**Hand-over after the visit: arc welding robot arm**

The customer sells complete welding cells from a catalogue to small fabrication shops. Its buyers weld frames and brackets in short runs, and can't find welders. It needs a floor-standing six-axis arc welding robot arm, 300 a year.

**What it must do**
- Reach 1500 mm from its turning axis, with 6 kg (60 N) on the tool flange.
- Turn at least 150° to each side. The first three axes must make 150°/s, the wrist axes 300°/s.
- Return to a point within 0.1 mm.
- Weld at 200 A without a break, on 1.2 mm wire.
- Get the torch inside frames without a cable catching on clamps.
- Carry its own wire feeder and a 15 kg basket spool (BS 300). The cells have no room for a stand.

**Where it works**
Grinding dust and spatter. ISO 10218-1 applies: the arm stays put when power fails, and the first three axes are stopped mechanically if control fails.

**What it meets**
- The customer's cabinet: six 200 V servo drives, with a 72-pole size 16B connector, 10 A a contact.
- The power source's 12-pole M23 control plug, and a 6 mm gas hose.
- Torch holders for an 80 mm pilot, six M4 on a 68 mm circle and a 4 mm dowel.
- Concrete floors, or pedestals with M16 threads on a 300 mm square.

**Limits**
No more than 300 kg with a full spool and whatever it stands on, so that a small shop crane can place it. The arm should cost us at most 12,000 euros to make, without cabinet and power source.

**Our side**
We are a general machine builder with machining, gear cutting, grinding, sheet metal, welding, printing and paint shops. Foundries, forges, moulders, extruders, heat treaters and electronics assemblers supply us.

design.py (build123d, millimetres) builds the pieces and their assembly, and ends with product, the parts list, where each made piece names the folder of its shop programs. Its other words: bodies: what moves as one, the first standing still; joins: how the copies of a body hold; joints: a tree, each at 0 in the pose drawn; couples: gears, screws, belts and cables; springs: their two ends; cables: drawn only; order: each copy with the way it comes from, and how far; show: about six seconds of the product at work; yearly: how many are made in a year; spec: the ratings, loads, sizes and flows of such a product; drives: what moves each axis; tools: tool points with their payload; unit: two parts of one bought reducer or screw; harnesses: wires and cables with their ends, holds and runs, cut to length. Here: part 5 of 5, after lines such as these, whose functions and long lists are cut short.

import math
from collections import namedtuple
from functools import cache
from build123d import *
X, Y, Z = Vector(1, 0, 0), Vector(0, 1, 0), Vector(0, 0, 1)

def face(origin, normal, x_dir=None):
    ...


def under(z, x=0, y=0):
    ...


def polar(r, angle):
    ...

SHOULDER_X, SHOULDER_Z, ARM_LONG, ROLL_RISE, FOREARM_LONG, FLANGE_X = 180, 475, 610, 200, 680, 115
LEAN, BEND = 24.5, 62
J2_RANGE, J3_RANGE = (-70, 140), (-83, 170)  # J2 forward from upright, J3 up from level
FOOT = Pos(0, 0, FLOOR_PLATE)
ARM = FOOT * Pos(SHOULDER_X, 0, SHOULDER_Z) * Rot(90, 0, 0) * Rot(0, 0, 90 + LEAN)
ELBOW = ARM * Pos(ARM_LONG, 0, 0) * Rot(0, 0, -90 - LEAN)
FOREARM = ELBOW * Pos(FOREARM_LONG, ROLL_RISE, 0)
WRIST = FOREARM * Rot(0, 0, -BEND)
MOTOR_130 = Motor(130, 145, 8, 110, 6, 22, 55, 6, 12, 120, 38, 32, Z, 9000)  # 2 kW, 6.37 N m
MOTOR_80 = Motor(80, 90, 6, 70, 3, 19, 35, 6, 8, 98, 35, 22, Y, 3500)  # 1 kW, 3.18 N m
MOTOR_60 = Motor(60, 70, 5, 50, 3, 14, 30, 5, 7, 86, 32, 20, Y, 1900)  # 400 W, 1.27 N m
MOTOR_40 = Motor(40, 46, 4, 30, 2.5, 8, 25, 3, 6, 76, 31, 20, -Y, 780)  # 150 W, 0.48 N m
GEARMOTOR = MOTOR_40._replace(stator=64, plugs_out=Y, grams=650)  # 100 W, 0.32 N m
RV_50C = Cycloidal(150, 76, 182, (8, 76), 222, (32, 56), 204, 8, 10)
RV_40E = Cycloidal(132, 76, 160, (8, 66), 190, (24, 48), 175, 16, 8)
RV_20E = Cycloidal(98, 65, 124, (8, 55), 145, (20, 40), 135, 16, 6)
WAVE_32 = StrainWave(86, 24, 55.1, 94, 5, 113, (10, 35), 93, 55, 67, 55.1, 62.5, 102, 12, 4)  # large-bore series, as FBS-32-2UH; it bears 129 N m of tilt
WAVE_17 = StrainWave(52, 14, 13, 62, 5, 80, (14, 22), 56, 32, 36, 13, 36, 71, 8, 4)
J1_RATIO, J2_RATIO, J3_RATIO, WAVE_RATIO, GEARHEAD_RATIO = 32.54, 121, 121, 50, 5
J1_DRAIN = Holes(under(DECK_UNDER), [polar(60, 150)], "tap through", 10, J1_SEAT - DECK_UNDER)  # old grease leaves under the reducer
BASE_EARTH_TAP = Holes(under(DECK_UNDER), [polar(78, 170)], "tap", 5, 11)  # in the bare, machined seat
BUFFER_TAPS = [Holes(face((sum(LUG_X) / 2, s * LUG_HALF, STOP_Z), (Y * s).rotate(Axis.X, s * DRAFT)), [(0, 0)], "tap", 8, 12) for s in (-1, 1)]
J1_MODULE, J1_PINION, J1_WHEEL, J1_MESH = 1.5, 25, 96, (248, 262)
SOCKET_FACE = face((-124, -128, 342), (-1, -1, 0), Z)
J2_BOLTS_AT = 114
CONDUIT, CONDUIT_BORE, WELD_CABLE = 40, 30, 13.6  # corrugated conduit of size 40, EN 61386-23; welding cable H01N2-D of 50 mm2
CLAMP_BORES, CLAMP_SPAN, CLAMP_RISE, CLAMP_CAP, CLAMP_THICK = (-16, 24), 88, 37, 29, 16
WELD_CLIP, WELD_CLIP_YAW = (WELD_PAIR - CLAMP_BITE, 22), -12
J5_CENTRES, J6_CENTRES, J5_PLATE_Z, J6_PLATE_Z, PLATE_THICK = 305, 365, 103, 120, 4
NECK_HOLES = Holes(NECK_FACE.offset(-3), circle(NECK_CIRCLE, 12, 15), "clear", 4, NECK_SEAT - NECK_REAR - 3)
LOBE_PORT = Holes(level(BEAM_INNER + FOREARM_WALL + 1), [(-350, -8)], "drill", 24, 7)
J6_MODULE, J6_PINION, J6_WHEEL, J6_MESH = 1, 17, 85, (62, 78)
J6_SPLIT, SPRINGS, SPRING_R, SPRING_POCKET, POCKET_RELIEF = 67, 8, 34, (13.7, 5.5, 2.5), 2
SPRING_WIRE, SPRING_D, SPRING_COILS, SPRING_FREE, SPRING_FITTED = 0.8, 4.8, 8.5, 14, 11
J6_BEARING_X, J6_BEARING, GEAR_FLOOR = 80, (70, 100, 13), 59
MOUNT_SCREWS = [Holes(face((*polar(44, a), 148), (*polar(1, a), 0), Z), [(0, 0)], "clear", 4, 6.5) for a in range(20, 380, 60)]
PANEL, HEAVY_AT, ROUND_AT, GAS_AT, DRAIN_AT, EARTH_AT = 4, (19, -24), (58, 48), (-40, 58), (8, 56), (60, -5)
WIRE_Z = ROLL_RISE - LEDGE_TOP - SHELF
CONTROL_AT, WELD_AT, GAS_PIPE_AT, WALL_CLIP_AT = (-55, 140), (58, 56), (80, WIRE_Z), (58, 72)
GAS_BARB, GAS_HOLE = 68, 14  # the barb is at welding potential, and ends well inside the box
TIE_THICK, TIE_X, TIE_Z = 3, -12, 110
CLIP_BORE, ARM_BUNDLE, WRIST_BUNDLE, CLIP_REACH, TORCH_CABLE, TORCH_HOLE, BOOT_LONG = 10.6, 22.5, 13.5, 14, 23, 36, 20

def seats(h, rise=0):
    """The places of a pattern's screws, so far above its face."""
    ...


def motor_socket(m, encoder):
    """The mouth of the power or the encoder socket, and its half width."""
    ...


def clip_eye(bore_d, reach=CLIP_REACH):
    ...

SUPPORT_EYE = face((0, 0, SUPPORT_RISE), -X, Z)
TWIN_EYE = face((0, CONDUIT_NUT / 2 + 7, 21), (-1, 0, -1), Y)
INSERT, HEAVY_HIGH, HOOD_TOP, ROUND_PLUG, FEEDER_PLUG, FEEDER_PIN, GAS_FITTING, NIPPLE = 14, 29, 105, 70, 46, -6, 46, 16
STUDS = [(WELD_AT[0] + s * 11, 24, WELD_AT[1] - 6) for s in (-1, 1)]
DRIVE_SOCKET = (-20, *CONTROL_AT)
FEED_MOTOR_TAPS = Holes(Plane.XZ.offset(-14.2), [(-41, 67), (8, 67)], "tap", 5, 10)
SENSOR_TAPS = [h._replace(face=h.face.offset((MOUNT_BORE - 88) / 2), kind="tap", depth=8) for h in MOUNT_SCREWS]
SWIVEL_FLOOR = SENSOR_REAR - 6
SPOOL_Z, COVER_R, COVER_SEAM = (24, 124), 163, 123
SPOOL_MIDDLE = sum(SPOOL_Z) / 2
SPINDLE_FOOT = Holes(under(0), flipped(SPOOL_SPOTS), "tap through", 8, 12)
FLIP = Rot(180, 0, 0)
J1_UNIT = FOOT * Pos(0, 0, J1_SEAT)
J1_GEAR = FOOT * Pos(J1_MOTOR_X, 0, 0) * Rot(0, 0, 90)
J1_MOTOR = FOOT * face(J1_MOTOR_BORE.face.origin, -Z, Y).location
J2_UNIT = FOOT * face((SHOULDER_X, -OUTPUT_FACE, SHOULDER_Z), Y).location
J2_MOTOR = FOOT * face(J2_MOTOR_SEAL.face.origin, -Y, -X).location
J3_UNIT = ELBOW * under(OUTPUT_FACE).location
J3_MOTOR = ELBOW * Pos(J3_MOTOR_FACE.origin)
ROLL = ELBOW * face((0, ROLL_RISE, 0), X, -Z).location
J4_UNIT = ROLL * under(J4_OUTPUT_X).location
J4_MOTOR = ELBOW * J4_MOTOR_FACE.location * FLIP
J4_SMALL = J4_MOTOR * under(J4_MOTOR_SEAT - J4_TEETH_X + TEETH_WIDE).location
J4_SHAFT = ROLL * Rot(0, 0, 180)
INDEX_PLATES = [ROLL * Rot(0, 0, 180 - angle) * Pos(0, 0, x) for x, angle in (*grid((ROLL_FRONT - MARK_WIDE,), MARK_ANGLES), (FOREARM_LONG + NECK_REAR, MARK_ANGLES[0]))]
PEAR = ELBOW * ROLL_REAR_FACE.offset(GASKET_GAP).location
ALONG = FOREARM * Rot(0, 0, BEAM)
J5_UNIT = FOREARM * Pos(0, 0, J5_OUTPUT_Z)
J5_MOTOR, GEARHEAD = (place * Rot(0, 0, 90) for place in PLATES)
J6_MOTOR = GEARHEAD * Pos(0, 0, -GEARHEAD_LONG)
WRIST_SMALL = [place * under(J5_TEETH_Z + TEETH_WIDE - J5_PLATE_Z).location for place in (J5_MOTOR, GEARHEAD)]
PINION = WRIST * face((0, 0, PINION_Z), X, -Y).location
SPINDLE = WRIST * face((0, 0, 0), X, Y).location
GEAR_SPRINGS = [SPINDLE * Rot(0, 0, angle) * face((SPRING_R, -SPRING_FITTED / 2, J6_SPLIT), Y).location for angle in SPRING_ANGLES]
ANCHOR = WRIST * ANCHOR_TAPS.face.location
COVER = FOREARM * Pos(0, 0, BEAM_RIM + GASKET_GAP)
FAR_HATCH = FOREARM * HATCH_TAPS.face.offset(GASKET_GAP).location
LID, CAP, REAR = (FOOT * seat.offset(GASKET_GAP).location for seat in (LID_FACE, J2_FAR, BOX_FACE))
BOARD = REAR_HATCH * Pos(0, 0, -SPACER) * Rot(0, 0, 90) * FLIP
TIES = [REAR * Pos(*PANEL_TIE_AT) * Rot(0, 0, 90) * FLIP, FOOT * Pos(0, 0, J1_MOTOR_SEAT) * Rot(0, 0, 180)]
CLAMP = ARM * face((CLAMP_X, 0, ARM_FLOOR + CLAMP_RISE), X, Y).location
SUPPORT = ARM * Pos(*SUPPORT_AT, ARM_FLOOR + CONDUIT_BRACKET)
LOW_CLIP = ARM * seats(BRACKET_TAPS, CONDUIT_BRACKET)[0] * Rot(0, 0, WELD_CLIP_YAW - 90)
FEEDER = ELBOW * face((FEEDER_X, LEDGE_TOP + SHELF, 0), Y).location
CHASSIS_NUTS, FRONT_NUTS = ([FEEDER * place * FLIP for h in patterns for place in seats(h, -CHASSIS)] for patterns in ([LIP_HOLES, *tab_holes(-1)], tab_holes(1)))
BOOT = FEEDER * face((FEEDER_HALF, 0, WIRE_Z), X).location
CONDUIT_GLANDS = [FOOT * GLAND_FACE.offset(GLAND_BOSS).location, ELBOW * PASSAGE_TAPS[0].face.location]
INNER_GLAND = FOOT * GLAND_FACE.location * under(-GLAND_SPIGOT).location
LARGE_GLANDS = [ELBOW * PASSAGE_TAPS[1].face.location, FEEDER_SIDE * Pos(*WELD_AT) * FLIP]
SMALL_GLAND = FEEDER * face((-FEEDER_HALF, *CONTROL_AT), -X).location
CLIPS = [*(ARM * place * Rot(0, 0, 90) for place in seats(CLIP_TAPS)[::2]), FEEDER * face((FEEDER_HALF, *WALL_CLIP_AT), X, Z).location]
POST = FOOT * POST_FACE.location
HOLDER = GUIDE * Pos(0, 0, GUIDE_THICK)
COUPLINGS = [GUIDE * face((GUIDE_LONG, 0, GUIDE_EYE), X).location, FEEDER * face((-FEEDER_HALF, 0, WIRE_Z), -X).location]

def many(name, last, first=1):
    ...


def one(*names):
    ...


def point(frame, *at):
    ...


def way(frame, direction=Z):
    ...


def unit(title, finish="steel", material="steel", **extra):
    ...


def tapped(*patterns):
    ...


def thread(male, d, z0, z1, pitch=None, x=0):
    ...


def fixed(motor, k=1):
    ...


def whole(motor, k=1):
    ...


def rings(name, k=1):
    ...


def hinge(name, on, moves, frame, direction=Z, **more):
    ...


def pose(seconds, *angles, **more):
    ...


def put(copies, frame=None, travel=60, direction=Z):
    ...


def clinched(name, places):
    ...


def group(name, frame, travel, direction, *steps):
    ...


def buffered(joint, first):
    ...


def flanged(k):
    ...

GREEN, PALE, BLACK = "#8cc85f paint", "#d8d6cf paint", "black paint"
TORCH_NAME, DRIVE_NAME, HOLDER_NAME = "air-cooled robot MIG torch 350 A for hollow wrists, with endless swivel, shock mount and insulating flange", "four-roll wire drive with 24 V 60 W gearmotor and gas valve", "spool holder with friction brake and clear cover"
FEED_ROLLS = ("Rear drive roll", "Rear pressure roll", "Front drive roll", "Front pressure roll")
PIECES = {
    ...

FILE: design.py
    "Cable clip": unit("rubber-lined P-clip 10, DIN 3016", "zinc steel", grams=9), "Wrist cable clip": unit("rubber-lined P-clip 13, DIN 3016", "zinc steel", grams=10),
    "Grommet": unit("slit grommet 24 x 13 x 6", "black rubber", "rubber CR", grams=5), "Gas hose grommet": unit("grommet 14 x 6.5 x 1.5", "black rubber", "rubber CR", grams=2),
    "Torch body": unit(TORCH_NAME, "black plastic", "aluminium", grams=950, threads=tapped(*SENSOR_TAPS)), "Torch neck": unit(TORCH_NAME, BLACK, "copper", grams=420), "Gas nozzle": unit(TORCH_NAME, "nickel", "copper", grams=120),
    "Torch swivel": unit(TORCH_NAME, "black plastic", "aluminium", grams=200),
    "Wire drive": unit(DRIVE_NAME, "aluminium", "aluminium", grams=1200), "Feed motor": unit(DRIVE_NAME, BLACK, grams=1300, threads=tapped(FEED_MOTOR_TAPS)), **{name: unit(DRIVE_NAME, grams=65) for name in FEED_ROLLS},
    "Spool spindle": unit(HOLDER_NAME, BLACK, grams=700, threads=tapped(SPINDLE_FOOT)), "Spool cover": unit(HOLDER_NAME, "clear", "PC", grams=340),
    "Spool hub": unit(HOLDER_NAME, "black plastic", "PA6", grams=220, threads=thread(True, 48, SPOOL_Z[1] - 1, SPOOL_Z[1] + 12, 3)),
    "Spool nut": unit("spool hub nut M48 x 3", "red plastic", "PA6", grams=35, threads=thread(False, 48, 0, 12, 3)), "Spool lid": unit("clear snap-on lid for a 300 mm spool cover", "clear", "PC", grams=350),
    "Wire spool": unit("basket spool BS 300 with 15 kg of 1.2 mm welding wire", "dark grey steel", grams=15600),
}
BODIES = {
    "base": one("Floor plate", "Base"),
    "turret": one("Turret", "J1 reducer case", "J1 O-ring", "Sleeve bearing outer", "J1 lip seal", "Motor 130 O-ring", "Turret lid", "Turret lid gasket", "Gland flange", "Conduit gland", "Feeder socket", "Feeder plug", "J2 reducer case", "J2 O-ring",
                  "Shoulder cap", "Shoulder cap gasket", "Spool post", "Guide arm", "Spool spindle", "Spool cover", "Spool lid", "Hose coupling") + fixed("Motor 80") + fixed("Motor 130") + ["Tie bracket-2", "Stem nut-2", "Cable gland M32-2"]
    + many("Grease plug", 2) + many("Tie bracket screw", 4, 3) + many("J1 main bearing", 2) + many("J2 main bearing", 2) + many("J1 case bolt", RV_50C.bolts) + many("J2 case bolt", RV_40E.bolts) + many("J1 motor screw", 4) + many("J2 motor screw", 4)
    + many("Turret lid screw", 5) + many("Gland flange screw", 4) + many("Feeder socket screw", 2) + many("Shoulder cap screw", 4) + many("Spool post bolt", 4) + many("Spool holder bolt", 3),
    "lower arm": one("Lower arm", "J2 carrier", "J3 carrier") + many("J2 arm bolt", 6) + many("J3 arm bolt", 6) + many("Grease plug", 4, 3) + many("Arm O-ring", 2) + one("Conduit saddle", "Conduit strap", "Clamp plate")
    + one("Conduit bracket", "Conduit support", "Weld cable clip") + many("Conduit support screw", 2) + many("Conduit bracket screw", 2)
    + many("Conduit clamp screw", 2) + many("Cable clip", 2) + many("Clip screw", 2) + many("J2 arm washer", 6) + many("J3 arm washer", 6)
    + many("J2 buffer", 2) + many("J3 buffer", 2) + many("Buffer screw", 8),

    "elbow": one("Elbow housing", "J3 reducer case", "J3 O-ring", "J4 circular spline", "J4 output bearing", "J4 shaft bearing outer", "J4 belt", "J4 rear cover", "Guide bush", "J4 cable tube", "Feeder shelf", "Feeder chassis",
                 "Feeder front", "Feeder hood", "Feeder side", "Insulator", "Wire drive", "Feed motor", "Gland nut M40", "Cable gland M20", "Gland nut M20", "Clip nut") + fixed("Motor 80", 2) + fixed("Motor 60")
    + ["Conduit gland-2", "Twin clip-1", "Hose coupling-2", "Stem nut-3"] + many("Clip screw", len(CLIPS), 3) + one("Wrist cable clip", "Cable gland M32", "Weld cable gland") + many("J3 main bearing", 2) + many("J3 case bolt", RV_20E.bolts)
    + one("J4 cover gasket", "Gas hose grommet") + many("Index plate", 2)
    + many("J3 motor screw", 4) + many("J4 case screw", WAVE_32.bolts) + many("J4 motor screw", 4) + many("J4 cover screw", 6) + many("Guide bush screw", 4) + many("Shelf bolt", 4) + many("Feeder front screw", 2)
    + many("Feeder side screw", 4) + many("Feeder hood screw", 6) + many("Insulator washer", 4) + many("Insulator screw", 4) + many("Wire drive screw", 4) + many("Feed motor screw", 2) + one(*FEED_ROLLS)
    + ["Grease plug-5"] + one("Torch boot", "Tube end bush") + many("J4 motor washer", 4) + many("Chassis nut", len(CHASSIS_NUTS)) + many("Front nut", len(FRONT_NUTS)),
    "forearm": one("Forearm", "J4 flexspline", "Forearm cover", "Forearm hatch", "Grommet", "J5 circular spline", "J5 output bearing", "Gearhead", "J5 belt", "J6 belt") + fixed("Motor 40") + fixed("Gearmotor")
    + one("J4 tube bush", "Forearm cover gasket", "Forearm hatch gasket") + ["Flange dowel-2", "Index plate-3"]
    + many("Forearm bolt", len(NECK_HOLES.spots)) + many("Forearm cover screw", 6) + many("Hatch screw", 6) + many("J5 case screw", WAVE_17.bolts) + many("Motor plate", 2) + many("Motor plate screw", 6) + many("J5 motor screw", 2) + many("Gearhead screw", 2),
    "wrist": one("Wrist housing", "J5 flexspline", "Mitre lid", "Bearing retainer", "Bearing 688 outer", "Bearing 6900 outer", "J6 bearing outer", "J6 rear seal", "J6 front seal", "Bearing cap", "Torch swivel", "Swivel anchor")
    + ["Bearing 688 outer-3", "Flange dowel-3", "Grease plug-6"] + many("Wrist screw", 6) + many("Bearing cap screw", 6) + many("Mitre lid screw", 4) + many("Retainer screw", 2) + many("Swivel anchor screw", 2),
    "flange": one("Tool flange", "J6 gear spindle", "J6 split gear", "J6 bearing inner", "Flange dowel", "Torch mount", "Torch body", "Torch neck", "Gas nozzle", "Snap ring")
    + many("Tool flange screw", 6) + many("Torch mount screw", 6) + many("Torch body screw", 6) + many("Gear spring", SPRINGS),
    "J1 input": one("J1 input sleeve", "J1 centre gear", "Sleeve bearing inner") + many("Centre gear screw", 6),
    "J1 rotor": one("Motor 80 rotor", "J1 pinion", "Pinion set screw"),
    "J2 rotor": ["Motor 130 rotor-1", "J2 input gear-1", "Pinion set screw-2"],
    "J3 rotor": ["Motor 80 rotor-2", "J3 input gear-1", "Pinion set screw-3"],
    "J4 input": one("J4 wave generator", "J4 hollow shaft", "J4 shaft bearing inner", "J4 shaft pulley") + ["Hub set screw-2", "Key-1"] + many("J4 shaft screw", 6),
    "J4 rotor": one("Motor 60 rotor", "J4 motor pulley", "Hub set screw"),
    "J5 input": ["J5 wave generator-1", "J5 pulley-1", "Bearing 688 outer-2"] + many("J5 pulley screw", 4),
    "J5 rotor": ["Motor 40 rotor-1", "Wrist motor pulley-1", "Pulley flange-1", "Hub set screw-3"],
    "J6 pinion shaft": ["J6 pinion-1", "Mitre gear-2", "Bearing 688 inner-3", "Bearing 6900 inner-1", "Hub set screw-7", "Key-4", "Shim-3", "Circlip-1"],
    "J6 cross shaft": ["Cross shaft-1", "Mitre gear-1", "J6 pulley-1", "Hub set screw-5", "Hub set screw-6"] + many("Bearing 688 inner", 2) + many("Key", 3, 2) + many("Shim", 2),
    "J6 gearhead shaft": ["Gearhead shaft-1", "Wrist motor pulley-2", "Pulley flange-2", "Hub set screw-4"],
    "J6 rotor": ["Gearmotor rotor-1"],
    "spool": one("Spool hub", "Wire spool", "Spool nut"),
}
# The belts are endless, and are slipped on before their motors are drawn back and tightened
BOLT_LANE = X.rotate(Axis.Z, J2_BOLTS_AT - 90)  # between the two rows of J2 arm bolts
ORDER = [
    put("Base-1"), put("Zero block-1", FOOT), put(many("Zero block screw", 2), FOOT), put(one("J1 face O-ring", "J1 drain O-ring"), FOOT),
    *group("turret", FOOT, 120, Z,
           put("Turret-1"), put("J1 lip seal-1", FOOT, 90, -Z), put(rings("Sleeve bearing"), FOOT, 90, -Z),
           *group("J1 reducer", FOOT, 100, -Z,
                  put(one("J1 carrier", "J1 reducer case", "J1 input sleeve") + many("J1 main bearing", 2)), put("J1 O-ring-1", FOOT), put("J1 centre gear-1", FOOT), put(many("Centre gear screw", 6), FOOT)),
           put(many("J1 case bolt", RV_50C.bolts), FOOT, 70, -Z)),
    put(many("J1 carrier bolt", 9), FOOT, 190, -Z), put("J1 tube O-ring-1", FOOT, 160, -Z), put("J1 cable tube-1", FOOT, 300, -Z), put(many("J1 tube screw", 3), FOOT, 160, -Z), put("Grease plug-1", FOOT, 320),
    put(one("Drain nipple", "Base earth screw"), FOOT, 160, -Z), put("Tie bracket-2", FOOT, 320), put(many("Tie bracket screw", 4, 3), FOOT, 320),
    *[put(f"Stop buffer-{k}", h.face.location, 30) for k, h in enumerate(BUFFER_TAPS, 1)],
    *group("J1 motor", FOOT, 350, Z, put(whole("Motor 80")), put("J1 pinion-1", J1_MOTOR), put("Pinion set screw-1", J1_GEAR, 50, Y)), put(many("J1 motor screw", 4), FOOT, 320),
    *group("J2 reducer", ARM, 110, Z, put(one("J2 carrier", "J2 reducer case") + many("J2 main bearing", 2)), put("J2 O-ring-1", J2_UNIT)), put(many("J2 case bolt", RV_40E.bolts), ARM, 80),
    put(["Grease plug-2", "Motor 130 O-ring-1"], J2_MOTOR, 130, -Z),
    *group("J2 motor", J2_MOTOR, 220, -Z, put(whole("Motor 130")), put("J2 input gear-1", J2_MOTOR), put("Pinion set screw-2", J2_MOTOR, 70, Y)), put(many("J2 motor screw", 4), J2_MOTOR, 220, -Z),
    *group("lower arm", ARM, 60, Z, put("Lower arm-1"), put(many("Arm O-ring", 2), ARM, 20, -Z), *buffered("J2", 1), *buffered("J3", 5)),
    put(many("J2 arm washer", 6), ARM, 130), put(many("J2 arm bolt", 6) + ["Grease plug-3"], ARM, 130),
    *group("elbow", ARM, 60, -Z,
           put("Elbow housing-1"),
           *group("J3 reducer", ELBOW, 90, Z, put(one("J3 carrier", "J3 reducer case") + many("J3 main bearing", 2)), put("J3 O-ring-1", J3_UNIT)), put(many("J3 case bolt", RV_20E.bolts), ARM, 80),
           put("Grease plug-5", ELBOW, 110, -Z),
           *group("J3 motor", ELBOW, 150, -Z, put(whole("Motor 80", 2)), put("J3 input gear-1", J3_MOTOR), put("Pinion set screw-3", J3_MOTOR, 50, Y)), put(many("J3 motor screw", 4), ELBOW, 180, -Z),
           *group("J4 reducer", ROLL, 220, Z, put(one("J4 circular spline", "J4 output bearing", "J4 flexspline", "J4 wave generator")), put("J4 hollow shaft-1", J4_UNIT), put(many("J4 shaft screw", 6), J4_UNIT, 160)),
           put(many("J4 case screw", WAVE_32.bolts), ROLL), put(rings("J4 shaft bearing"), PEAR), {"put": ["Key-1"], "path": [[5 * v for v in way(J4_SHAFT, X)], [40 * v for v in way(PEAR)]]},
           put("J4 shaft pulley-1", PEAR, 40), put("Hub set screw-2", ROLL, 70, Y),
           put(whole("Motor 60"), ROLL, 220), put(many("J4 motor washer", 4), ROLL, 200), put(many("J4 motor screw", 4), ROLL, 200), put("J4 motor pulley-1", PEAR, 40), put("Hub set screw-1", J4_SMALL, 60, Y),
           {"put": ["J4 belt-1"], "in_place": "wound"}, put("J4 cover gasket-1", PEAR), put("J4 rear cover-1", PEAR), put(many("J4 cover screw", 6), PEAR),
           *group("J4 guide", PEAR, 250, Z, put("Guide bush-1"), put("J4 cable tube-1", ROLL, 20), put("Tube end bush-1", ROLL, 20)), put(many("Guide bush screw", 4), PEAR, 30)),
    put(many("J3 arm washer", 6), ARM, 130), put(many("J3 arm bolt", 6) + ["Grease plug-4"], ARM, 130),
    put("Flange dowel-2", ROLL, 30), *group("forearm", ROLL, 60, Z, put("Forearm-1"), put("J4 tube bush-1", ROLL, 30, -Z)), put(many("Forearm bolt", len(NECK_HOLES.spots)), ROLL, 520),
    *[put(f"Index plate-{k}", place, 20, X) for k, place in enumerate(INDEX_PLATES, 1)],
    *group("J5 reducer", FOREARM, 90, Z,
           put(one("J5 circular spline", "J5 output bearing", "J5 flexspline", "J5 wave generator")), put(rings("Bearing 688"), FOREARM, 20, -Z), put("J5 pulley-1", FOREARM), put(many("J5 pulley screw", 4), FOREARM),
           put("Cross shaft-1", FOREARM, 70), put(rings("Bearing 688", 2), FOREARM), put("Shim-1", FOREARM, 30, -Z), put("Shim-2", FOREARM), put("Key-3", WRIST, 40, X),
           {"put": ["Key-2"], "path": [[2.5 * v for v in way(WRIST, X)], [30 * v for v in way(WRIST, -Z)]]}, put("Mitre gear-1", FOREARM, 30, -Z), put("Hub set screw-5", WRIST, 45, Y), put("J6 pulley-1", FOREARM), put("Hub set screw-6", WRIST, 45, Y)),
    put(many("J5 case screw", WAVE_17.bolts), FOREARM, 80),
    *group("J5 motor", FOREARM, 170, Z, put(whole("Motor 40")), put("Motor plate-1", FOREARM), put(many("J5 motor screw", 2), FOREARM, 130, -Z), *flanged(1), put("Hub set screw-3", WRIST_SMALL[0], 40, Y)),
    *group("J6 motor", FOREARM, 200, Z, put(whole("Gearmotor") + one("Gearhead", "Gearhead shaft")), put("Motor plate-2", FOREARM), put(many("Gearhead screw", 2), FOREARM), *flanged(2),
           put("Hub set screw-4", WRIST_SMALL[1], 40, Y)),
    {"put": ["J5 belt-1"], "in_place": "wound"}, {"put": ["J6 belt-1"], "in_place": "wound"}, put(many("Motor plate screw", 6), FOREARM),
    *group("wrist", FOREARM, 60, -Z,
           put("Wrist housing-1"), put("J6 rear seal-1", SPINDLE), put("Flange dowel-3", WRIST, 20), put("Grease plug-6", WRIST, 20, -Z),
           *group("J6 pinion", SPINDLE, 90, Z, put("J6 pinion-1"), put(rings("Bearing 6900"), SPINDLE, 60, -Z), put("Circlip-1", SPINDLE, 60, -Z), put(rings("Bearing 688", 3), SPINDLE, 40, -Z),
                  put("Shim-3", SPINDLE, 30, -Z), put("Key-4", PINION, 20, X)),
           put("Bearing retainer-1", SPINDLE), put(many("Retainer screw", 2), SPINDLE),
           {"put": ["Mitre gear-2"], "path": [[15 * v for v in way(SPINDLE, -Z)], [120 * v for v in way(WRIST, -Z)]]}, put("Hub set screw-7", PINION, 120, Y),
           *group("J6 spindle", SPINDLE, 60, Z, put("J6 gear spindle-1"), put(many("Gear spring", SPRINGS), SPINDLE, 40, -Z), put("J6 split gear-1", SPINDLE, 40, -Z), put("Snap ring-1", SPINDLE, 40, -Z),
                  put(rings("J6 bearing"), SPINDLE), put("Tool flange-1", SPINDLE), put(many("Tool flange screw", 6) + ["Flange dowel-1"], SPINDLE)),
           put("Bearing cap-1", SPINDLE), put(many("Bearing cap screw", 6), SPINDLE), put("J6 front seal-1", SPINDLE)),
    put(many("Wrist screw", 6), FOREARM, 160, -Z), put("Mitre lid-1", FOREARM, 110, -Z), put(many("Mitre lid screw", 4), FOREARM, 110, -Z),
    put("Torch mount-1", SPINDLE), put(many("Torch mount screw", 6), SPINDLE, 80), put(one("Torch body", "Torch swivel", "Torch neck", "Gas nozzle"), SPINDLE, 150),
    *[put(f"Torch body screw-{k}", SPINDLE * h.face.location, 30) for k, h in enumerate(MOUNT_SCREWS, 1)], put("Swivel anchor-1", ANCHOR, 50, X), put(many("Swivel anchor screw", 2), ANCHOR, 30),
    put("Feeder shelf-1", FEEDER, 220), put(many("Shelf bolt", 4), FEEDER, 220), *group("feeder chassis", FEEDER, 220, Z, put("Feeder chassis-1"), *clinched("Chassis nut", CHASSIS_NUTS)),
    put("Insulator-1", FEEDER, 220), put(many("Insulator washer", 4), FEEDER, 220), put(many("Insulator screw", 4), FEEDER, 220),
    put(["Hose coupling-2", "Cable gland M20-1"], FEEDER, 30, -X), put(["Stem nut-3", "Gland nut M20-1"], FEEDER, 40, X),
    *group("wire drive", FEEDER, 220, Z, put(one("Wire drive", *FEED_ROLLS)), put("Feed motor-1", FEEDER, 90, Y), put(many("Feed motor screw", 2), FEEDER, 90, -Y)), put(many("Wire drive screw", 4), FEEDER, 220),
    *group("feeder front", FEEDER, 220, Z, put("Feeder front-1"), *clinched("Front nut", FRONT_NUTS), put("Torch boot-1", BOOT, 20),
           put("Wrist cable clip-1", CLIPS[-1], 30), put(f"Clip screw-{len(CLIPS)}", CLIPS[-1], 30), put("Clip nut-1", CLIPS[-1], 30, -Z)),
    put(many("Feeder front screw", 2), FEEDER, 15, X),
    *group("feeder side", FEEDER, 100, Y, put("Feeder side-1"), put(one("Weld cable gland", "Gas hose grommet"), FEEDER, 30, Y), put("Gland nut M40-1", FEEDER, 30, -Y)), put(many("Feeder side screw", 4), FEEDER, 100, Y),
    put("Conduit saddle-1", ARM, 90), *group("gland flange", FOOT, 60, -Y, put("Gland flange-1"), put("Cable gland M32-2", INNER_GLAND, 30)),
    put(many("Gland flange screw", 4) + ["Conduit gland-1"], FOOT, 50, -Y),
    put("Conduit gland-2", ELBOW), put("Twin clip-1", ELBOW), put("Cable gland M32-1", ELBOW, 110, -Z), put("Grommet-1", FOREARM, 80),
    {"group": "conduit bracket", "steps": [put("Conduit bracket-1"), put("Conduit support-1", ARM, 30), put(many("Conduit support screw", 2), ARM, 30, -Z)]},
    {"put": ["@conduit bracket"], "path": [list(Vector(way(ARM, move)) * long) for move, long in ((BOLT_LANE.cross(-Z), 15), (-BOLT_LANE, 76), (Z, 100))]},
    put("Weld cable clip-1", ARM, 90), put(many("Conduit bracket screw", 2), ARM, 90),
    put("Conduit strap-1", ARM, 90), put("Clamp plate-1", ARM), put(many("Conduit clamp screw", 2), ARM, 100),
    put("Connector plate gasket-1", REAR),
    *group("connector plate", REAR, 140, Z,
           put("Connector plate-1"), put(one("Main socket", "Crimp insert", "Main plug"), REAR), put(one("Control socket", "Gas fitting", "Grease outlet", "Earth stud"), REAR),
           put(many("Main socket screw", 4) + many("Control socket screw", 4), REAR), put(one("Stem nut", "Earth nut", "Tie bracket") + ["Stem nut-4"], REAR, 30, -Z), put(many("Tie bracket screw", 2), REAR, 130, -Z)),
    put(many("Connector plate screw", 6), REAR), put("Control plug-1", REAR),
    put("Feeder socket-1", SOCKET_FACE.location), put(many("Feeder socket screw", 2) + ["Feeder plug-1"], SOCKET_FACE.location),
    put(many("Cable clip", len(CLIPS) - 1), ARM), put(many("Clip screw", len(CLIPS) - 1), ARM), put("Battery hatch gasket-1", REAR),
    *group("battery hatch", REAR, 60, Z, put("Battery hatch-1"), put(many("Board spacer", 4), BOARD, 30), put("Battery board-1", BOARD, 30), put(many("Board screw", 4), BOARD, 30)), put(many("Battery hatch screw", 4), REAR),
    put("Floor plate-1", FOOT, 40, -Z), *[{"put": many(name, 4)[k::2], "path": [[0, 0, 60], [0, y, 0]]} for name in ("Floor washer", "Floor bolt") for k, y in enumerate((-250, 250))],
    put("Turret lid gasket-1", LID), put("Turret lid-1", LID), put(many("Turret lid screw", 5), LID), put("Shoulder cap gasket-1", CAP, 110), put("Shoulder cap-1", CAP, 110), put(many("Shoulder cap screw", 4), CAP, 120),
    put("Forearm cover gasket-1", COVER), put("Forearm cover-1", COVER), put(many("Forearm cover screw", 6), COVER),
    put("Forearm hatch gasket-1", FAR_HATCH, 40), put("Forearm hatch-1", FAR_HATCH, 40), put(many("Hatch screw", 6), FAR_HATCH, 40),
    put("Feeder hood-1", FEEDER, 200), put(many("Feeder hood screw", 4), FEEDER, 20, -Y), put(many("Feeder hood screw", 6, 5), FEEDER, 20, Y),
    put("Spool post-1", POST), put(many("Spool post bolt", 4), POST), put("Guide arm-1", POST), put(one("Spool spindle", "Spool hub", "Spool cover"), POST), put(many("Spool holder bolt", 3), POST, 40, -Z),
    put("Hose coupling-1", COUPLINGS[0], 30), put("Stem nut-2", COUPLINGS[0], 30, -Z), put("Wire spool-1", POST, 130), put("Spool nut-1", POST), put("Spool lid-1", POST, 80),
]


# ================================================================ wiring
# Supply, fuses and drivers are in the controller cabinet, behind the main plug; its stop circuit opens the drives' contactor and drops the brakes.
#   Earth: the frame's two leading contacts, 73 and 74, go to the connector plate's stud and to a screw in the base, both on bare metal.
#     Each motor's own earth lead, as thick as its phases, earths the casting that it is bolted to.
#   200 V three-phase, one servo drive an axis: J2 9.9 A; J1 and J3 5.7 A; J4 2.8 A; J5 1.6 A; J6 1 A. Contacts 1-24, and 25-27 as
#     second contacts of J2's phases: all 72 are alike, for 10 A, and none carries more than 5.7 A.
#   24 V, one brake output an axis, 0.3 to 0.9 A: contacts 31-42, which with three empty ones lie between power and signals.
#   5 V 0.1 A and RS-485 from each drive to its encoder, in twisted pairs: contacts 43-72, where each screen has a contact of its own.
#   3.6 V from the battery board to each encoder, under 0.1 mA.
# The welding power source gives, through the control plug, 24 V 3 A to the feed motor and 24 V 0.3 A to the gas valve, and reads the
# feeder's tachometer and the torch's shock switch; two 50 mm2 cables carry its current, 220 A without end or 285 A at 60% duty.
# The base harness is of fine single wires, which twist in J1 and never leave the castings. Under the turret's lid it plugs into the arm
# harness, which is of jacketed robot cables, with sealed plugs where motors stand in the open. Both are finished and tested on the bench.
def end(on, by, frame, **more):
    return {"on": on, "by": by, "at": point(frame), "out": way(frame), "row": way(frame, Y), **more}


def hold(frame, direction=Z, **by):
    return {**by, "at": point(frame), "along": way(frame, direction)}


def led(frame, *points):
    return [point(frame, *p) for p in points]


def sleeved(*via):
    return {"via": list(via), "cover": "sleeve"}


def tied(*via):
    return {"via": list(via), "cover": "ties"}


def conduit(*via):
    return {"via": list(via), "cover": f"conduit {CONDUIT_BORE}"}


# Each cable of the arm has its own plug pair in the turret. The cables are drawn into the conduit together, before their plugs go on, and are changed as one.
# A gland at each end of the conduit grips every cable, so that the plugs feel no pull or twist.
# pair: plug, x, y, length from the turret's tie, length to the gland
PAIRS = {**{f"J{k} power": ("Mini-Fit 2x3", 16 * k - 102, -74, 165 - 5 * k, 162 - 8 * k) for k in range(3, 7)},
         **{f"J{k} signal": ("Nano-Fit 2x4", 16 * k - 102, -50, 140, 168 - 6 * k) for k in range(3, 7)}, "gas": ("fitting", 35, -70, 150, 105)}


def inline(other, way):
    """One harness's halves of the plug pairs and of the hose union."""
    return {name: {"by": by, "at": [x, y, 410], "out": [0, 0, way], "row": [1, 0, 0], "body": "turret", "mates": f"{other}.{name}", "keyed": f"marker sleeve {name}"} for name, (by, x, y, _, _) in PAIRS.items()}


# axis: piece, copy, motor, place, power plug, encoder plug, mm2, amps, brake's amps
MOTOR_LEADS = {"J1": ("Motor 80", 1, MOTOR_80, J1_MOTOR, "M17 6", "M12 8", 1, 5.7, 0.5), "J2": ("Motor 130", 1, MOTOR_130, J2_MOTOR, "M23 6", "M12 8", 2.5, 9.9, 0.9),
               "J3": ("Motor 80", 2, MOTOR_80, J3_MOTOR, "M17 6", "M12 8", 1, 5.7, 0.5), "J4": ("Motor 60", 1, MOTOR_60, J4_MOTOR, "M17 6", "M12 8", 0.5, 2.8, 0.3),
               "J5": ("Motor 40", 1, MOTOR_40, J5_MOTOR, "Micro-Fit 2x3", "Nano-Fit 2x4", 0.25, 1.6, 0.3), "J6": ("Gearmotor", 1, GEARMOTOR, J6_MOTOR, "Micro-Fit 2x3", "Nano-Fit 2x4", 0.25, 1, 0.3)}
FEEDER_NETS = [("FEED+", "red", 3), ("FEED-", "blue", 3), ("GAS+", "brown", 0.3), ("GAS-", "white", 0.3), ("TACHO_5V", "pink", 0.05), ("TACHO_0V", "grey", 0.05), ("TACHO_A", "green", 0.01), ("TACHO_B", "yellow", 0.01),
               ("SHOCK_1", "violet", 0.02), ("SHOCK_2", "orange", 0.02), ("ARC_SENSE", "black", 0.01), ("INCH", "white", 0.01)]
ENCODER_NETS = [("5V", "red", 0.1), ("0V", "black", 0.1), ("D+", "green", 0.02), ("D-", "yellow", 0.02), ("SCREEN", "screen", 0)]
base_ends, base_wires, base_cables, arm_ends, arm_cables = inline("Arm", 1), [], [], inline("Base", -1), []
for k, (axis, (piece, copy, m, place, power, signal, mm2, amps, brake_amps)) in enumerate(MOTOR_LEADS.items()):
    on_arm = k >= 2
    for name, part, plug in (("p", "brake", power), ("e", "encoder", signal)):
        (arm_ends if on_arm else base_ends)[axis + name] = end(f"{piece} {part}-{copy}", plug, place * motor_socket(m, name == "e")[0].location, keyed=f"marker sleeve {axis}")
    phases = [(f"{axis}_{net}", colour, amps * (net != "PE")) for net, colour in (("U", "brown"), ("V", "black"), ("W", "grey"), ("PE", "green-yellow"))]
    brakes = [(f"{axis}_BRAKE+", "red", brake_amps), (f"{axis}_BRAKE-", "blue", brake_amps)]
    data, battery = [(f"{axis}_{net}", colour, load) for net, colour, load in ENCODER_NETS], [(f"BAT{k + 1}", "orange", 0.001), ("GND", "white", 0.001)]
    to_p, to_e = (axis + " power", axis + " signal") if on_arm else (axis + "p", axis + "e")
    feeds = [(phases, "main", 4 * k, to_p, 0, mm2)]
    if axis == "J2":  # two wires of one length share each phase, and are spliced before the motor's plug
        halves = [(net, colour, load / 2) for net, colour, load in phases[:3]]
        feeds = [*[(halves, "main", first, "J2 splice", 0, 1) for first in (4 * k, 24)], (phases[:3], "J2 splice", 0, to_p, 0, mm2), (phases[3:], "main", 4 * k + 3, to_p, 3, mm2)]
    for leads, source, first, to, pin, size in (*feeds, (brakes, "main", 30 + 2 * k, to_p, 4, 0.25), (battery, "cells", 2 * k, to_e, 5, 0.14)):
        base_wires += [[net, f"{source}.{first + n}", f"{to}.{pin + n}", f"{size} mm2 flex {colour}", load] for n, (net, colour, load) in enumerate(leads, 1)]
    base_cables.append({"kind": "4x0.14 screened robot cable", "d": 4.4, "from": "main", "to": to_e, "cores": [[net, str(42 + 5 * k + n), str(n), colour, load] for n, (net, colour, load) in enumerate(data, 1)]})
    arm_cables += [{"kind": kind, "from": source, "to": axis + to, "cores": [[net, str(n), str(n), colour, load] for n, (net, colour, load) in enumerate(leads, 1)]}
                   for kind, source, to, leads in ((f"6x{mm2} robot cable", to_p, "p", phases + brakes), ("6x0.14 screened robot cable", to_e, "e", data + battery)) if on_arm]
arm_ends["J5p"]["after"] = "@J5 motor"  # plugged before the J6 motor goes in beside it

FEEDER_PINS = FOOT * SOCKET_FACE.location
INSIDE = REAR * Pos(0, 0, PANEL - INSERT)
BASE_HARNESS = {
    "name": "Base", "after": "@connector plate",
    "ends": {**base_ends,
             "main": end("Main socket-1", "heavy-duty 74", INSIDE * Pos(*HEAVY_AT) * FLIP, drawn="Crimp insert-1", amps=10, mm2=2.5),
             "J2 splice": {"by": "splice", "at": [50, 22, 484], "along": [0.95, 0.2, 0.25], "body": "turret", "pitch": 5},
             "control": end("Control socket-1", "solder", INSIDE * Pos(*ROUND_AT) * FLIP, pitch=1.5),
             "gas in": end("Gas fitting-1", "fitting", REAR * Pos(*GAS_AT, PANEL - 16) * FLIP),
             "plate earth": {"on": "Earth stud-1", "by": "ring M5", "at": point(REAR, *EARTH_AT, 0), "out": [0, 0, 1], "row": [1, 0, 0]},
             "base earth": {"on": "Base earth screw-1", "by": "ring M5", "at": point(FOOT * seats(BASE_EARTH_TAP)[0]), "out": [-1, 0, 0], "row": [0, 0, -1]},
             "cells": {"board": "Battery board-1", "ref": "J1"},
             "feeder": end("Feeder socket-1", "solder", FEEDER_PINS * under(-12).location, pitch=1.5)},
    "holds": {"base tie": hold(TIES[0] * Pos(3, 0, TIE_Z), tie="Tie bracket-1"), "turret tie": hold(TIES[1] * Pos(3, 0, TIE_Z), tie="Tie bracket-2")},
    "runs": [tied("main", 112, "base tie"), tied("control", 175, "base tie"), ["gas in", 180, "base tie"], tied("cells", 230, [-240, 75, 140], [-215, 45, 125], "base tie"),
             ["main", 120, [-255, -45, 140], "plate earth"], ["main", 205, "base earth"],
             sleeved("base tie", 540, [-90, 3, 50], [0, 0, 70], [0, 0, 160], "turret tie"),
             tied("turret tie", 150, [10, 25, 465], [20, 55, 435], "J1p"), tied("turret tie", 135, [5, 25, 480], "J1e"),
             tied("turret tie", 105, "J2 splice", 80, "J2p"), tied("turret tie", 215, [25, 35, 465], [75, 62, 470], "J2e"),
             tied("turret tie", 290, [-35, -35, 470], [-85, -65, 430], [-85, -85, 375], "feeder"),
             *[["turret tie", long, [x / 2, y / 2, 465], name] for name, (_, x, y, long, _) in PAIRS.items()]],
    "wires": [*base_wires, *[["PE", f"main.{pin}", f"{to}.1", "2.5 mm2 flex green-yellow"] for pin, to in ((73, "plate earth"), (74, "base earth"))],
              *[[net, f"control.{pin}", f"feeder.{pin}", f"{0.75 if amps > 1 else 0.25} mm2 flex {colour}", amps] for pin, (net, colour, amps) in enumerate(FEEDER_NETS, 1)]],
    "cables": [*base_cables, {"kind": "PU hose 6x4", "d": 6, "from": "gas in", "to": "gas"}]}
ARM_HARNESS = {
    "name": "Arm", "after": "Conduit saddle-1",
    "ends": {**arm_ends, "gas out": end("Wire drive-1", "fitting", FEEDER * face((GAS_PIPE_AT[0], GAS_BARB, WIRE_Z), Y).location)},
    "holds": {**{name: hold(place * Pos(0, 0, 17), by=gland, after=gland) for name, place, gland in zip(("turret gland", "elbow gland"), CONDUIT_GLANDS, many("Conduit gland", 2))},
              "support": hold(SUPPORT * SUPPORT_EYE.location, by="Conduit support-1", after="@conduit bracket"), "far gland": hold(LARGE_GLANDS[0] * Pos(0, 0, 15), by="Cable gland M32-1", after="Cable gland M32-1"),
              "inner gland": hold(INNER_GLAND * Pos(0, 0, 15), by="Cable gland M32-2", after="@gland flange"), "feeder fork": hold(Pos(-100, 165, 1228), Vector(-1, -2, 1)),
              "wall clip": hold(CLIPS[2] * clip_eye(WRIST_BUNDLE).location, by="Wrist cable clip-1"), "grommet": hold(FOREARM * seats(LOBE_PORT, -3)[0], by="Grommet-1", after="Grommet-1"),
              "wrist fork": hold(ALONG * Pos(J6_CENTRES, 37, 62), -Z)},
    "runs": [*[[name, pair[-1], "inner gland"] for name, pair in PAIRS.items()], ["inner gland", 56, "turret gland"],
             # These loops are cut for the whole ranges of J2 and J3, and so stand out far
             conduit("turret gland", 700, [10, -320, 365], [100, -390, 370], [195, -320, 400], [195, -190, 480], "support"),
             conduit("support", 1074, *led(ARM, (310, 50, 150), (440, 20, 160)), point(CLAMP, CLAMP_BORES[0], 0, 0), [-80, -185, 1055], [-20, -320, 1130], "elbow gland"),
             ["elbow gland", 172, "far gland"],
             ["far gland", 250, [85, 140, 1155], [10, 120, 1160], "J3p"], ["far gland", 245, [85, 150, 1145], [10, 145, 1145], "J3e"], ["far gland", 115, "J4p"], ["far gland", 115, "J4e"],
             sleeved("far gland", 335, [85, 180, 1135], [-40, 200, 1180], "feeder fork"), ["feeder fork", 112, "gas out"], sleeved("feeder fork", 115, "wall clip"),
             sleeved("wall clip", 465, [-55, 18, 1242], [60, 8, 1234], [180, -6, 1234], [245, -25, 1235], "grommet"),
             ["grommet", 140, *led(FOREARM, (-355, 28, 112)), "wrist fork"],
             *[["wrist fork", long, name] for name, long in (("J5p", 70), ("J5e", 105), ("J6p", 84), ("J6e", 115))]],
    "cables": [*arm_cables, {"kind": "PU hose 6x4", "d": 6, "from": "gas", "to": "gas out"}]}
FEEDER_HARNESS = {
    "name": "Feeder control", "after": "Feeder plug-1",
    "ends": {"plug": end("Feeder socket-1", "M23 12", FEEDER_PINS * Pos(FEEDER_PIN, 0, FEEDER_PLUG), drawn="Feeder plug-1"),
             "drive": end("Wire drive-1", "Mini-Fit 2x6", FEEDER * face(DRIVE_SOCKET, -X, Z).location, fitted_in_place=True)},
    "holds": {**{name: hold(CLIPS[k] * clip_eye(CLIP_BORE).location, by=f"Cable clip-{k + 1}", after=f"Cable clip-{k + 1}") for k, name in enumerate(("low clip", "top clip"))},
              "elbow clip": hold(CONDUIT_GLANDS[1] * TWIN_EYE.location, by="Twin clip-1"), "gland": hold(SMALL_GLAND * Pos(0, 0, 12), by="Cable gland M20-1")},
    "runs": [["plug", 720, [-130, -200, 335], [-90, -275, 315], [-10, -335, 320], [95, -355, 340], [190, -305, 400], [210, -250, 490], [155, -220, 575], "low clip", 228, "top clip"],
             ["top clip", 720, [-70, -220, 950], [-120, -240, 1040], [-130, -280, 1120], [-70, -315, 1160], [30, -290, 1170], [115, -200, 1175], "elbow clip"],
             ["elbow clip", 580, [10, -80, 1205], [-120, -98, 1205], [-240, -100, 1195], [-340, -100, 1225], [-385, -75, 1270], "gland", 94, "drive"]],
    "cables": [{"kind": "12x0.75 robot cable", "d": 10.2, "from": "plug", "to": "drive", "cores": [[net, str(pin), str(pin), colour, amps] for pin, (net, colour, amps) in enumerate(FEEDER_NETS, 1)]}]}
WELD_HARNESS = {
    "name": "Welding current", "after": "Conduit saddle-1",
    "ends": {"source": {"by": "open", "at": [300, -400, 12], "out": [-0.8, -0.6, 0], "row": [0.6, -0.8, 0], "pitch": 12},
             **{f"stud {k}": {"on": "Wire drive-1", "by": "ring M8", "at": point(FEEDER, *stud), "out": [0, 1, 0], "row": [0, 0, 1], "fitted_in_place": True} for k, stud in enumerate(STUDS, 1)}},
    "holds": {"low clip": hold(LOW_CLIP * clip_eye(*WELD_CLIP).location, -Z, by="Weld cable clip-1", after="Weld cable clip-1"),
              "top clamp": hold(CLAMP * Pos(CLAMP_BORES[1], 0), by="Conduit strap-1", after="Conduit strap-1"), "gland": hold(LARGE_GLANDS[1] * Pos(0, 0, 15), by="Weld cable gland-1")},
    "runs": [["source", 1472, [120, -490, 12], [-70, -450, 12], [-135, -330, 100], [-125, -305, 210], [-110, -315, 300], [-60, -345, 345], [35, -375, 355], [130, -365, 370], [210, -295, 420], [230, -210, 485], "low clip"],
             ["low clip", 508, *led(ARM, (310, 30, 182), (440, 52, 172)), "top clamp"],
             ["top clamp", 810, [-105, -185, 1005], [-150, -205, 990], [-180, -160, 945], [-190, -50, 900], [-160, 90, 940], [-150, 185, 1100], "gland"],
             ["gland", 70, "stud 1"], ["gland", 70, "stud 2"]],
    "wires": [["WELD+", f"source.{k}", f"stud {k}.1", "50 mm2 flex black", 110] for k in (1, 2)]}
# The hose pack comes ready-made with the torch, and plugs into the wire drive. It ends on the swivel, which the wrist holds, so J6 does not twist it.
TORCH_HARNESS = {
    "name": "Torch", "after": "Conduit clamp screw-1",
    "ends": {"drive": end("Wire drive-1", "screw", FEEDER * face((102, 0, WIRE_Z), X).location, pitch=7), "torch": end("Torch swivel-1", "lead", SPINDLE * under(SWIVEL_FLOOR).location, pitch=7)},
    "holds": {"boot": hold(BOOT * Pos(0, 0, BOOT_LONG - 6), by="Torch boot-1")},
    "runs": [sleeved("drive", 21, "boot", 845, [60, 0, 1243], [180, -4, 1258], [400, -42, 1300], [560, -25, 1280], "torch")],
    "wires": [["SHOCK_1", "drive.1", "torch.1", "0.25 mm2 flex violet", 0.02], ["WELD+", "drive.2", "torch.2", "70 mm2 silicone black", 220], ["SHOCK_2", "drive.3", "torch.3", "0.25 mm2 flex orange", 0.02]],
    "cables": [{"kind": "gas hose with the wire liner inside", "d": 9, "from": "drive", "to": "torch"}]}
TRAILING = [{"name": name, "ends": {"plug": end(f"{piece} socket-1", by, REAR * Pos(*at, PANEL + high), drawn=f"{piece} plug-1"), "far": {"by": "open", "at": [-640, y, d / 2], "out": [1, 0, 0]}},
             "runs": [["plug", long, "far"]], "cables": [{"kind": name.lower() + " cable", "d": d, "from": "plug", "to": "far"}]}
            for name, piece, by, at, high, d, y, long in (("Controller", "Main", "heavy-duty 74", HEAVY_AT, HOOD_TOP + 24, 22, -30, 250), ("Power source control", "Control", "M23 12", ROUND_AT, ROUND_PLUG, 10, -90, 350))]
GAS_SUPPLY = {"name": "Gas supply", "ends": {"inlet": end("Gas fitting-1", "fitting", REAR * Pos(*GAS_AT, PANEL + GAS_FITTING)), "far": {"by": "open", "at": [-640, 70, 3], "out": [1, 0, 0]}},
              "runs": [["inlet", 380, "far"]], "cables": [{"kind": "clear PU hose 6x4", "d": 6, "from": "inlet", "to": "far"}]}
GREASE_DRAIN = {"name": "J1 grease drain", "after": "@connector plate",
                "ends": {"nipple": end("Drain nipple-1", "fitting", FOOT * seats(J1_DRAIN, NIPPLE)[0]), "outlet": end("Grease outlet-1", "fitting", REAR * Pos(*DRAIN_AT, PANEL - 16) * FLIP)},
                "runs": [["nipple", 290, [-90, -40, 110], [-200, -20, 170], "outlet"]], "cables": [{"kind": "PU hose 8x6", "d": 8, "from": "nipple", "to": "outlet"}]}
# The hose that leads the welding wire from the spool to the feeder hangs in a loop that is long enough for the arm at full stretch.
WIRE_HOSE = {"name": "Wire hose", "ends": {name: end(f"Hose coupling-{k}", "fitting", COUPLINGS[k - 1] * Pos(0, 0, 56)) for k, name in enumerate(("spool", "feeder"), 1)},
             "runs": [["spool", 2100, [-620, 262, 890], [-920, 240, 1050], [-1250, 130, 1200], [-950, 30, 1300], [-600, 0, 1255], "feeder"]],
             "cables": [{"kind": "black PA hose 11x5", "d": 11, "from": "spool", "to": "feeder"}]}

product = {
    "name": "Six-axis arc welding robot, 1500 mm reach, 6 kg",
    "yearly": 300,
    "pieces": PIECES,
    "bodies": BODIES,
    # Glue is retaining compound, which also takes the play out of the keyed hubs; the index plates are bonded on with J4 at zero.
    # Screws and set screws go in with thread locker; grease plugs, the J1 and J3 motors' flanges, the mitre lid and the bearing cap with sealant.
    "joins": [[a, b, "press"] for a, b in (
        ("Sleeve bearing outer-1", "Turret-1"), ("J1 lip seal-1", "Turret-1"), ("J4 shaft bearing outer-1", "Elbow housing-1"), ("Tube end bush-1", "J4 cable tube-1"),
        ("J4 tube bush-1", "Forearm-1"), ("Flange dowel-3", "Wrist housing-1"), ("Bearing 688 inner-3", "J6 pinion-1"), ("Bearing 6900 inner-1", "J6 pinion-1"),
        ("J6 rear seal-1", "Wrist housing-1"), ("J6 front seal-1", "Bearing cap-1"), ("Flange dowel-1", "Tool flange-1"), *zip(many("Pulley flange", 2), many("Wrist motor pulley", 2)),
        *((nut, "Feeder chassis-1") for nut in many("Chassis nut", len(CHASSIS_NUTS))), *((nut, "Feeder front-1") for nut in many("Front nut", len(FRONT_NUTS))))]
    + [[a, b, "glue"] for a, b in (
        ("Sleeve bearing inner-1", "J1 input sleeve-1"), ("J4 shaft bearing inner-1", "J4 hollow shaft-1"), ("J4 shaft pulley-1", "J4 hollow shaft-1"), ("J4 cable tube-1", "Guide bush-1"),
        ("Bearing 688 outer-1", "J5 flexspline-1"), ("Bearing 688 outer-2", "J5 pulley-1"), ("Bearing 688 outer-3", "Wrist housing-1"), ("Bearing 688 inner-1", "Cross shaft-1"), ("Bearing 688 inner-2", "Cross shaft-1"),
        ("Mitre gear-1", "Cross shaft-1"), ("J6 pulley-1", "Cross shaft-1"), ("Mitre gear-2", "J6 pinion-1"), ("Flange dowel-2", "J4 flexspline-1"),
        ("Index plate-1", "Elbow housing-1"), ("Index plate-2", "Elbow housing-1"), ("Index plate-3", "Forearm-1"))]
    + [["Spool lid-1", "Spool cover-1", "snap"], ["Twin clip-1", "Conduit gland-2", "clamp"]],

    "joints": [
        hinge("J1", "base", "turret", J1_UNIT, range=[-165, 165]),
        hinge("J2", "turret", "lower arm", J2_UNIT, range=[LEAN + limit for limit in J2_RANGE]),
        hinge("J3", "lower arm", "elbow", J3_UNIT, -Z, range=[LEAN + limit for limit in J3_RANGE]),
        hinge("J4", "elbow", "forearm", J4_UNIT, -Z, range=[-155, 155]),
        hinge("J5", "forearm", "wrist", J5_UNIT, range=[BEND - 130, BEND + 130]),
        hinge("J6", "wrist", "flange", SPINDLE * Pos(0, 0, J6_BEARING_X), range=[-205, 205]),
        hinge("J1 input", "turret", "J1 input", J1_UNIT), hinge("J1 rotor", "turret", "J1 rotor", J1_MOTOR, -Z),
        hinge("J2 rotor", "turret", "J2 rotor", J2_MOTOR, -Z), hinge("J3 rotor", "elbow", "J3 rotor", J3_MOTOR),
        hinge("J4 input", "elbow", "J4 input", J4_UNIT, -Z), hinge("J4 rotor", "elbow", "J4 rotor", J4_MOTOR, -Z),
        hinge("J5 input", "forearm", "J5 input", J5_UNIT), hinge("J5 rotor", "forearm", "J5 rotor", J5_MOTOR),
        hinge("J6 pinion", "wrist", "J6 pinion shaft", PINION), hinge("J6 cross shaft", "wrist", "J6 cross shaft", J5_UNIT),
        hinge("J6 gearhead", "forearm", "J6 gearhead shaft", GEARHEAD), hinge("J6 rotor", "forearm", "J6 rotor", J6_MOTOR),
        hinge("spool", "turret", "spool", HOLDER, holds_by=["Spool spindle-1", "Spool hub-1"])],
    "couples": [
        {"follows": "J1 input", "drive": "J1", "ratio": -J1_RATIO, "between": ["J1 input sleeve-1", "J1 carrier-1"], "unit": True},
        {"follows": "J1 rotor", "drive": "J1 input", "ratio": -J1_WHEEL / J1_PINION, "between": ["J1 pinion-1", "J1 centre gear-1"]},
        {"follows": "J2 rotor", "drive": "J2", "ratio": J2_RATIO, "between": ["J2 input gear-1", "J2 carrier-1"], "unit": True},
        {"follows": "J3 rotor", "drive": "J3", "ratio": -J3_RATIO, "between": ["J3 input gear-1", "J3 carrier-1"], "unit": True},
        {"follows": "J4 input", "drive": "J4", "ratio": -WAVE_RATIO, "between": ["J4 wave generator-1", "J4 flexspline-1"], "unit": True},
        {"follows": "J4 rotor", "drive": "J4 input", "between": ["J4 motor pulley-1", "J4 shaft pulley-1"], "belt": "J4 belt-1"},
        {"follows": "J5 input", "drive": "J5", "ratio": -WAVE_RATIO, "between": ["J5 wave generator-1", "J5 flexspline-1"], "unit": True},
        {"follows": "J5 rotor", "drive": "J5 input", "between": ["Wrist motor pulley-1", "J5 pulley-1"], "belt": "J5 belt-1"},
        {"follows": "J6 pinion", "drive": "J6", "ratio": -J6_WHEEL / J6_PINION, "between": ["J6 pinion-1", "J6 gear spindle-1"]},
        {"follows": "J6 cross shaft", "drive": "J6 pinion", "ratio": -1, "between": ["Mitre gear-1", "Mitre gear-2"]},
        {"follows": "J6 gearhead", "drive": "J6 cross shaft", "between": ["Wrist motor pulley-2", "J6 pulley-1"], "belt": "J6 belt-1"},
        {"follows": "J6 rotor", "drive": "J6 gearhead", "ratio": GEARHEAD_RATIO, "between": ["Gearmotor rotor-1", "Gearhead shaft-1"], "unit": True}],
    # rated: motor torque x ratio x efficiency (0.8 cycloidal and gears, 0.75 strain wave), or the reducer's own rating if that is lower, as for J2, J3 and J4.
    # The seals' drag comes off at the input of the strain wave units: 0.9 N m for J4, 0.25 for J5.
    "drives": [
        {"joint": "J1", "by": ["Motor 80 stator-1", "Motor 80 rotor-1"], "rated": 315, "peak": 945, "speed": 175, "brake": True},
        {"joint": "J2", "by": ["Motor 130 stator-1", "Motor 130 rotor-1"], "rated": 412, "peak": 1029, "speed": 175, "brake": True},
        {"joint": "J3", "by": ["Motor 80 stator-2", "Motor 80 rotor-2"], "rated": 167, "peak": 412, "speed": 185, "brake": True},
        {"joint": "J4", "by": ["Motor 60 stator-1", "Motor 60 rotor-1"], "rated": 43, "peak": 92, "speed": 330, "brake": True},
        {"joint": "J5", "by": ["Motor 40 stator-1", "Motor 40 rotor-1"], "rated": 19, "peak": 44, "speed": 360, "brake": True},
        {"joint": "J6", "by": ["Gearmotor stator-1", "Gearmotor rotor-1"], "rated": 10, "peak": 20, "speed": 600, "brake": True, "with": "J5"}],
    "springs": [{"copy": name, "from": ["flange", point(place)], "to": ["flange", point(place, 0, 0, SPRING_FITTED)]} for name, place in zip(many("Gear spring", SPRINGS), GEAR_SPRINGS)],
    "tools": [{"on": "Tool flange-1", "at": point(SPINDLE, 0, 0, FLANGE_X), "payload_kg": 6}],
    "harnesses": [BASE_HARNESS, ARM_HARNESS, FEEDER_HARNESS, WELD_HARNESS, TORCH_HARNESS, *TRAILING, GAS_SUPPLY, GREASE_DRAIN, WIRE_HOSE],
    # The welding wire, from the spool to its hose
    "cables": [{"d": 1.2, "finish": "copper", "through": [["turret", point(HOLDER, *polar(147, 55), SPOOL_MIDDLE), way(HOLDER, X.rotate(Axis.Z, -35))], ["turret", point(COUPLINGS[0], 0, 0, -16), way(HOLDER, X.rotate(Axis.Z, -30))]]}],
    "order": ORDER,
    # It stands on its plate at rest, but would tip at speed: the plate is anchored with four M20 before it runs.
    "show": [
        pose(1.2, -17, 29, 3, -42, -18, 116), pose(0.4, -17, 31, -4, -44, -11, 123),
        pose(0.6, -19, 44, 12, -44, -12, 120, steady=True), pose(0.6, -21, 30, -4, -56, 20, 93, steady=True), pose(0.6, -30, 24, -11, 0, 50, 0, steady=True),
        pose(0.6, -39, 30, -4, 56, 20, -93, steady=True), pose(0.6, -41, 44, 12, 44, -12, -120, steady=True), pose(0.6, -43, 31, -4, 44, -11, -123, steady=True),
        pose(0.4, -43, 29, 3, 42, -18, -116), pose(1.2, 0, 0, 0, 0, 0, 0)],
    "spec": {"grams": 236000, "volts": 200, "mates": [["Tool flange-1", "PCD 68"]], "loads": [{"on": "Tool flange-1", "newtons": 60, "way": [0, 0, -1], "at": point(SPINDLE, 0, 0, FLANGE_X)}]},
}
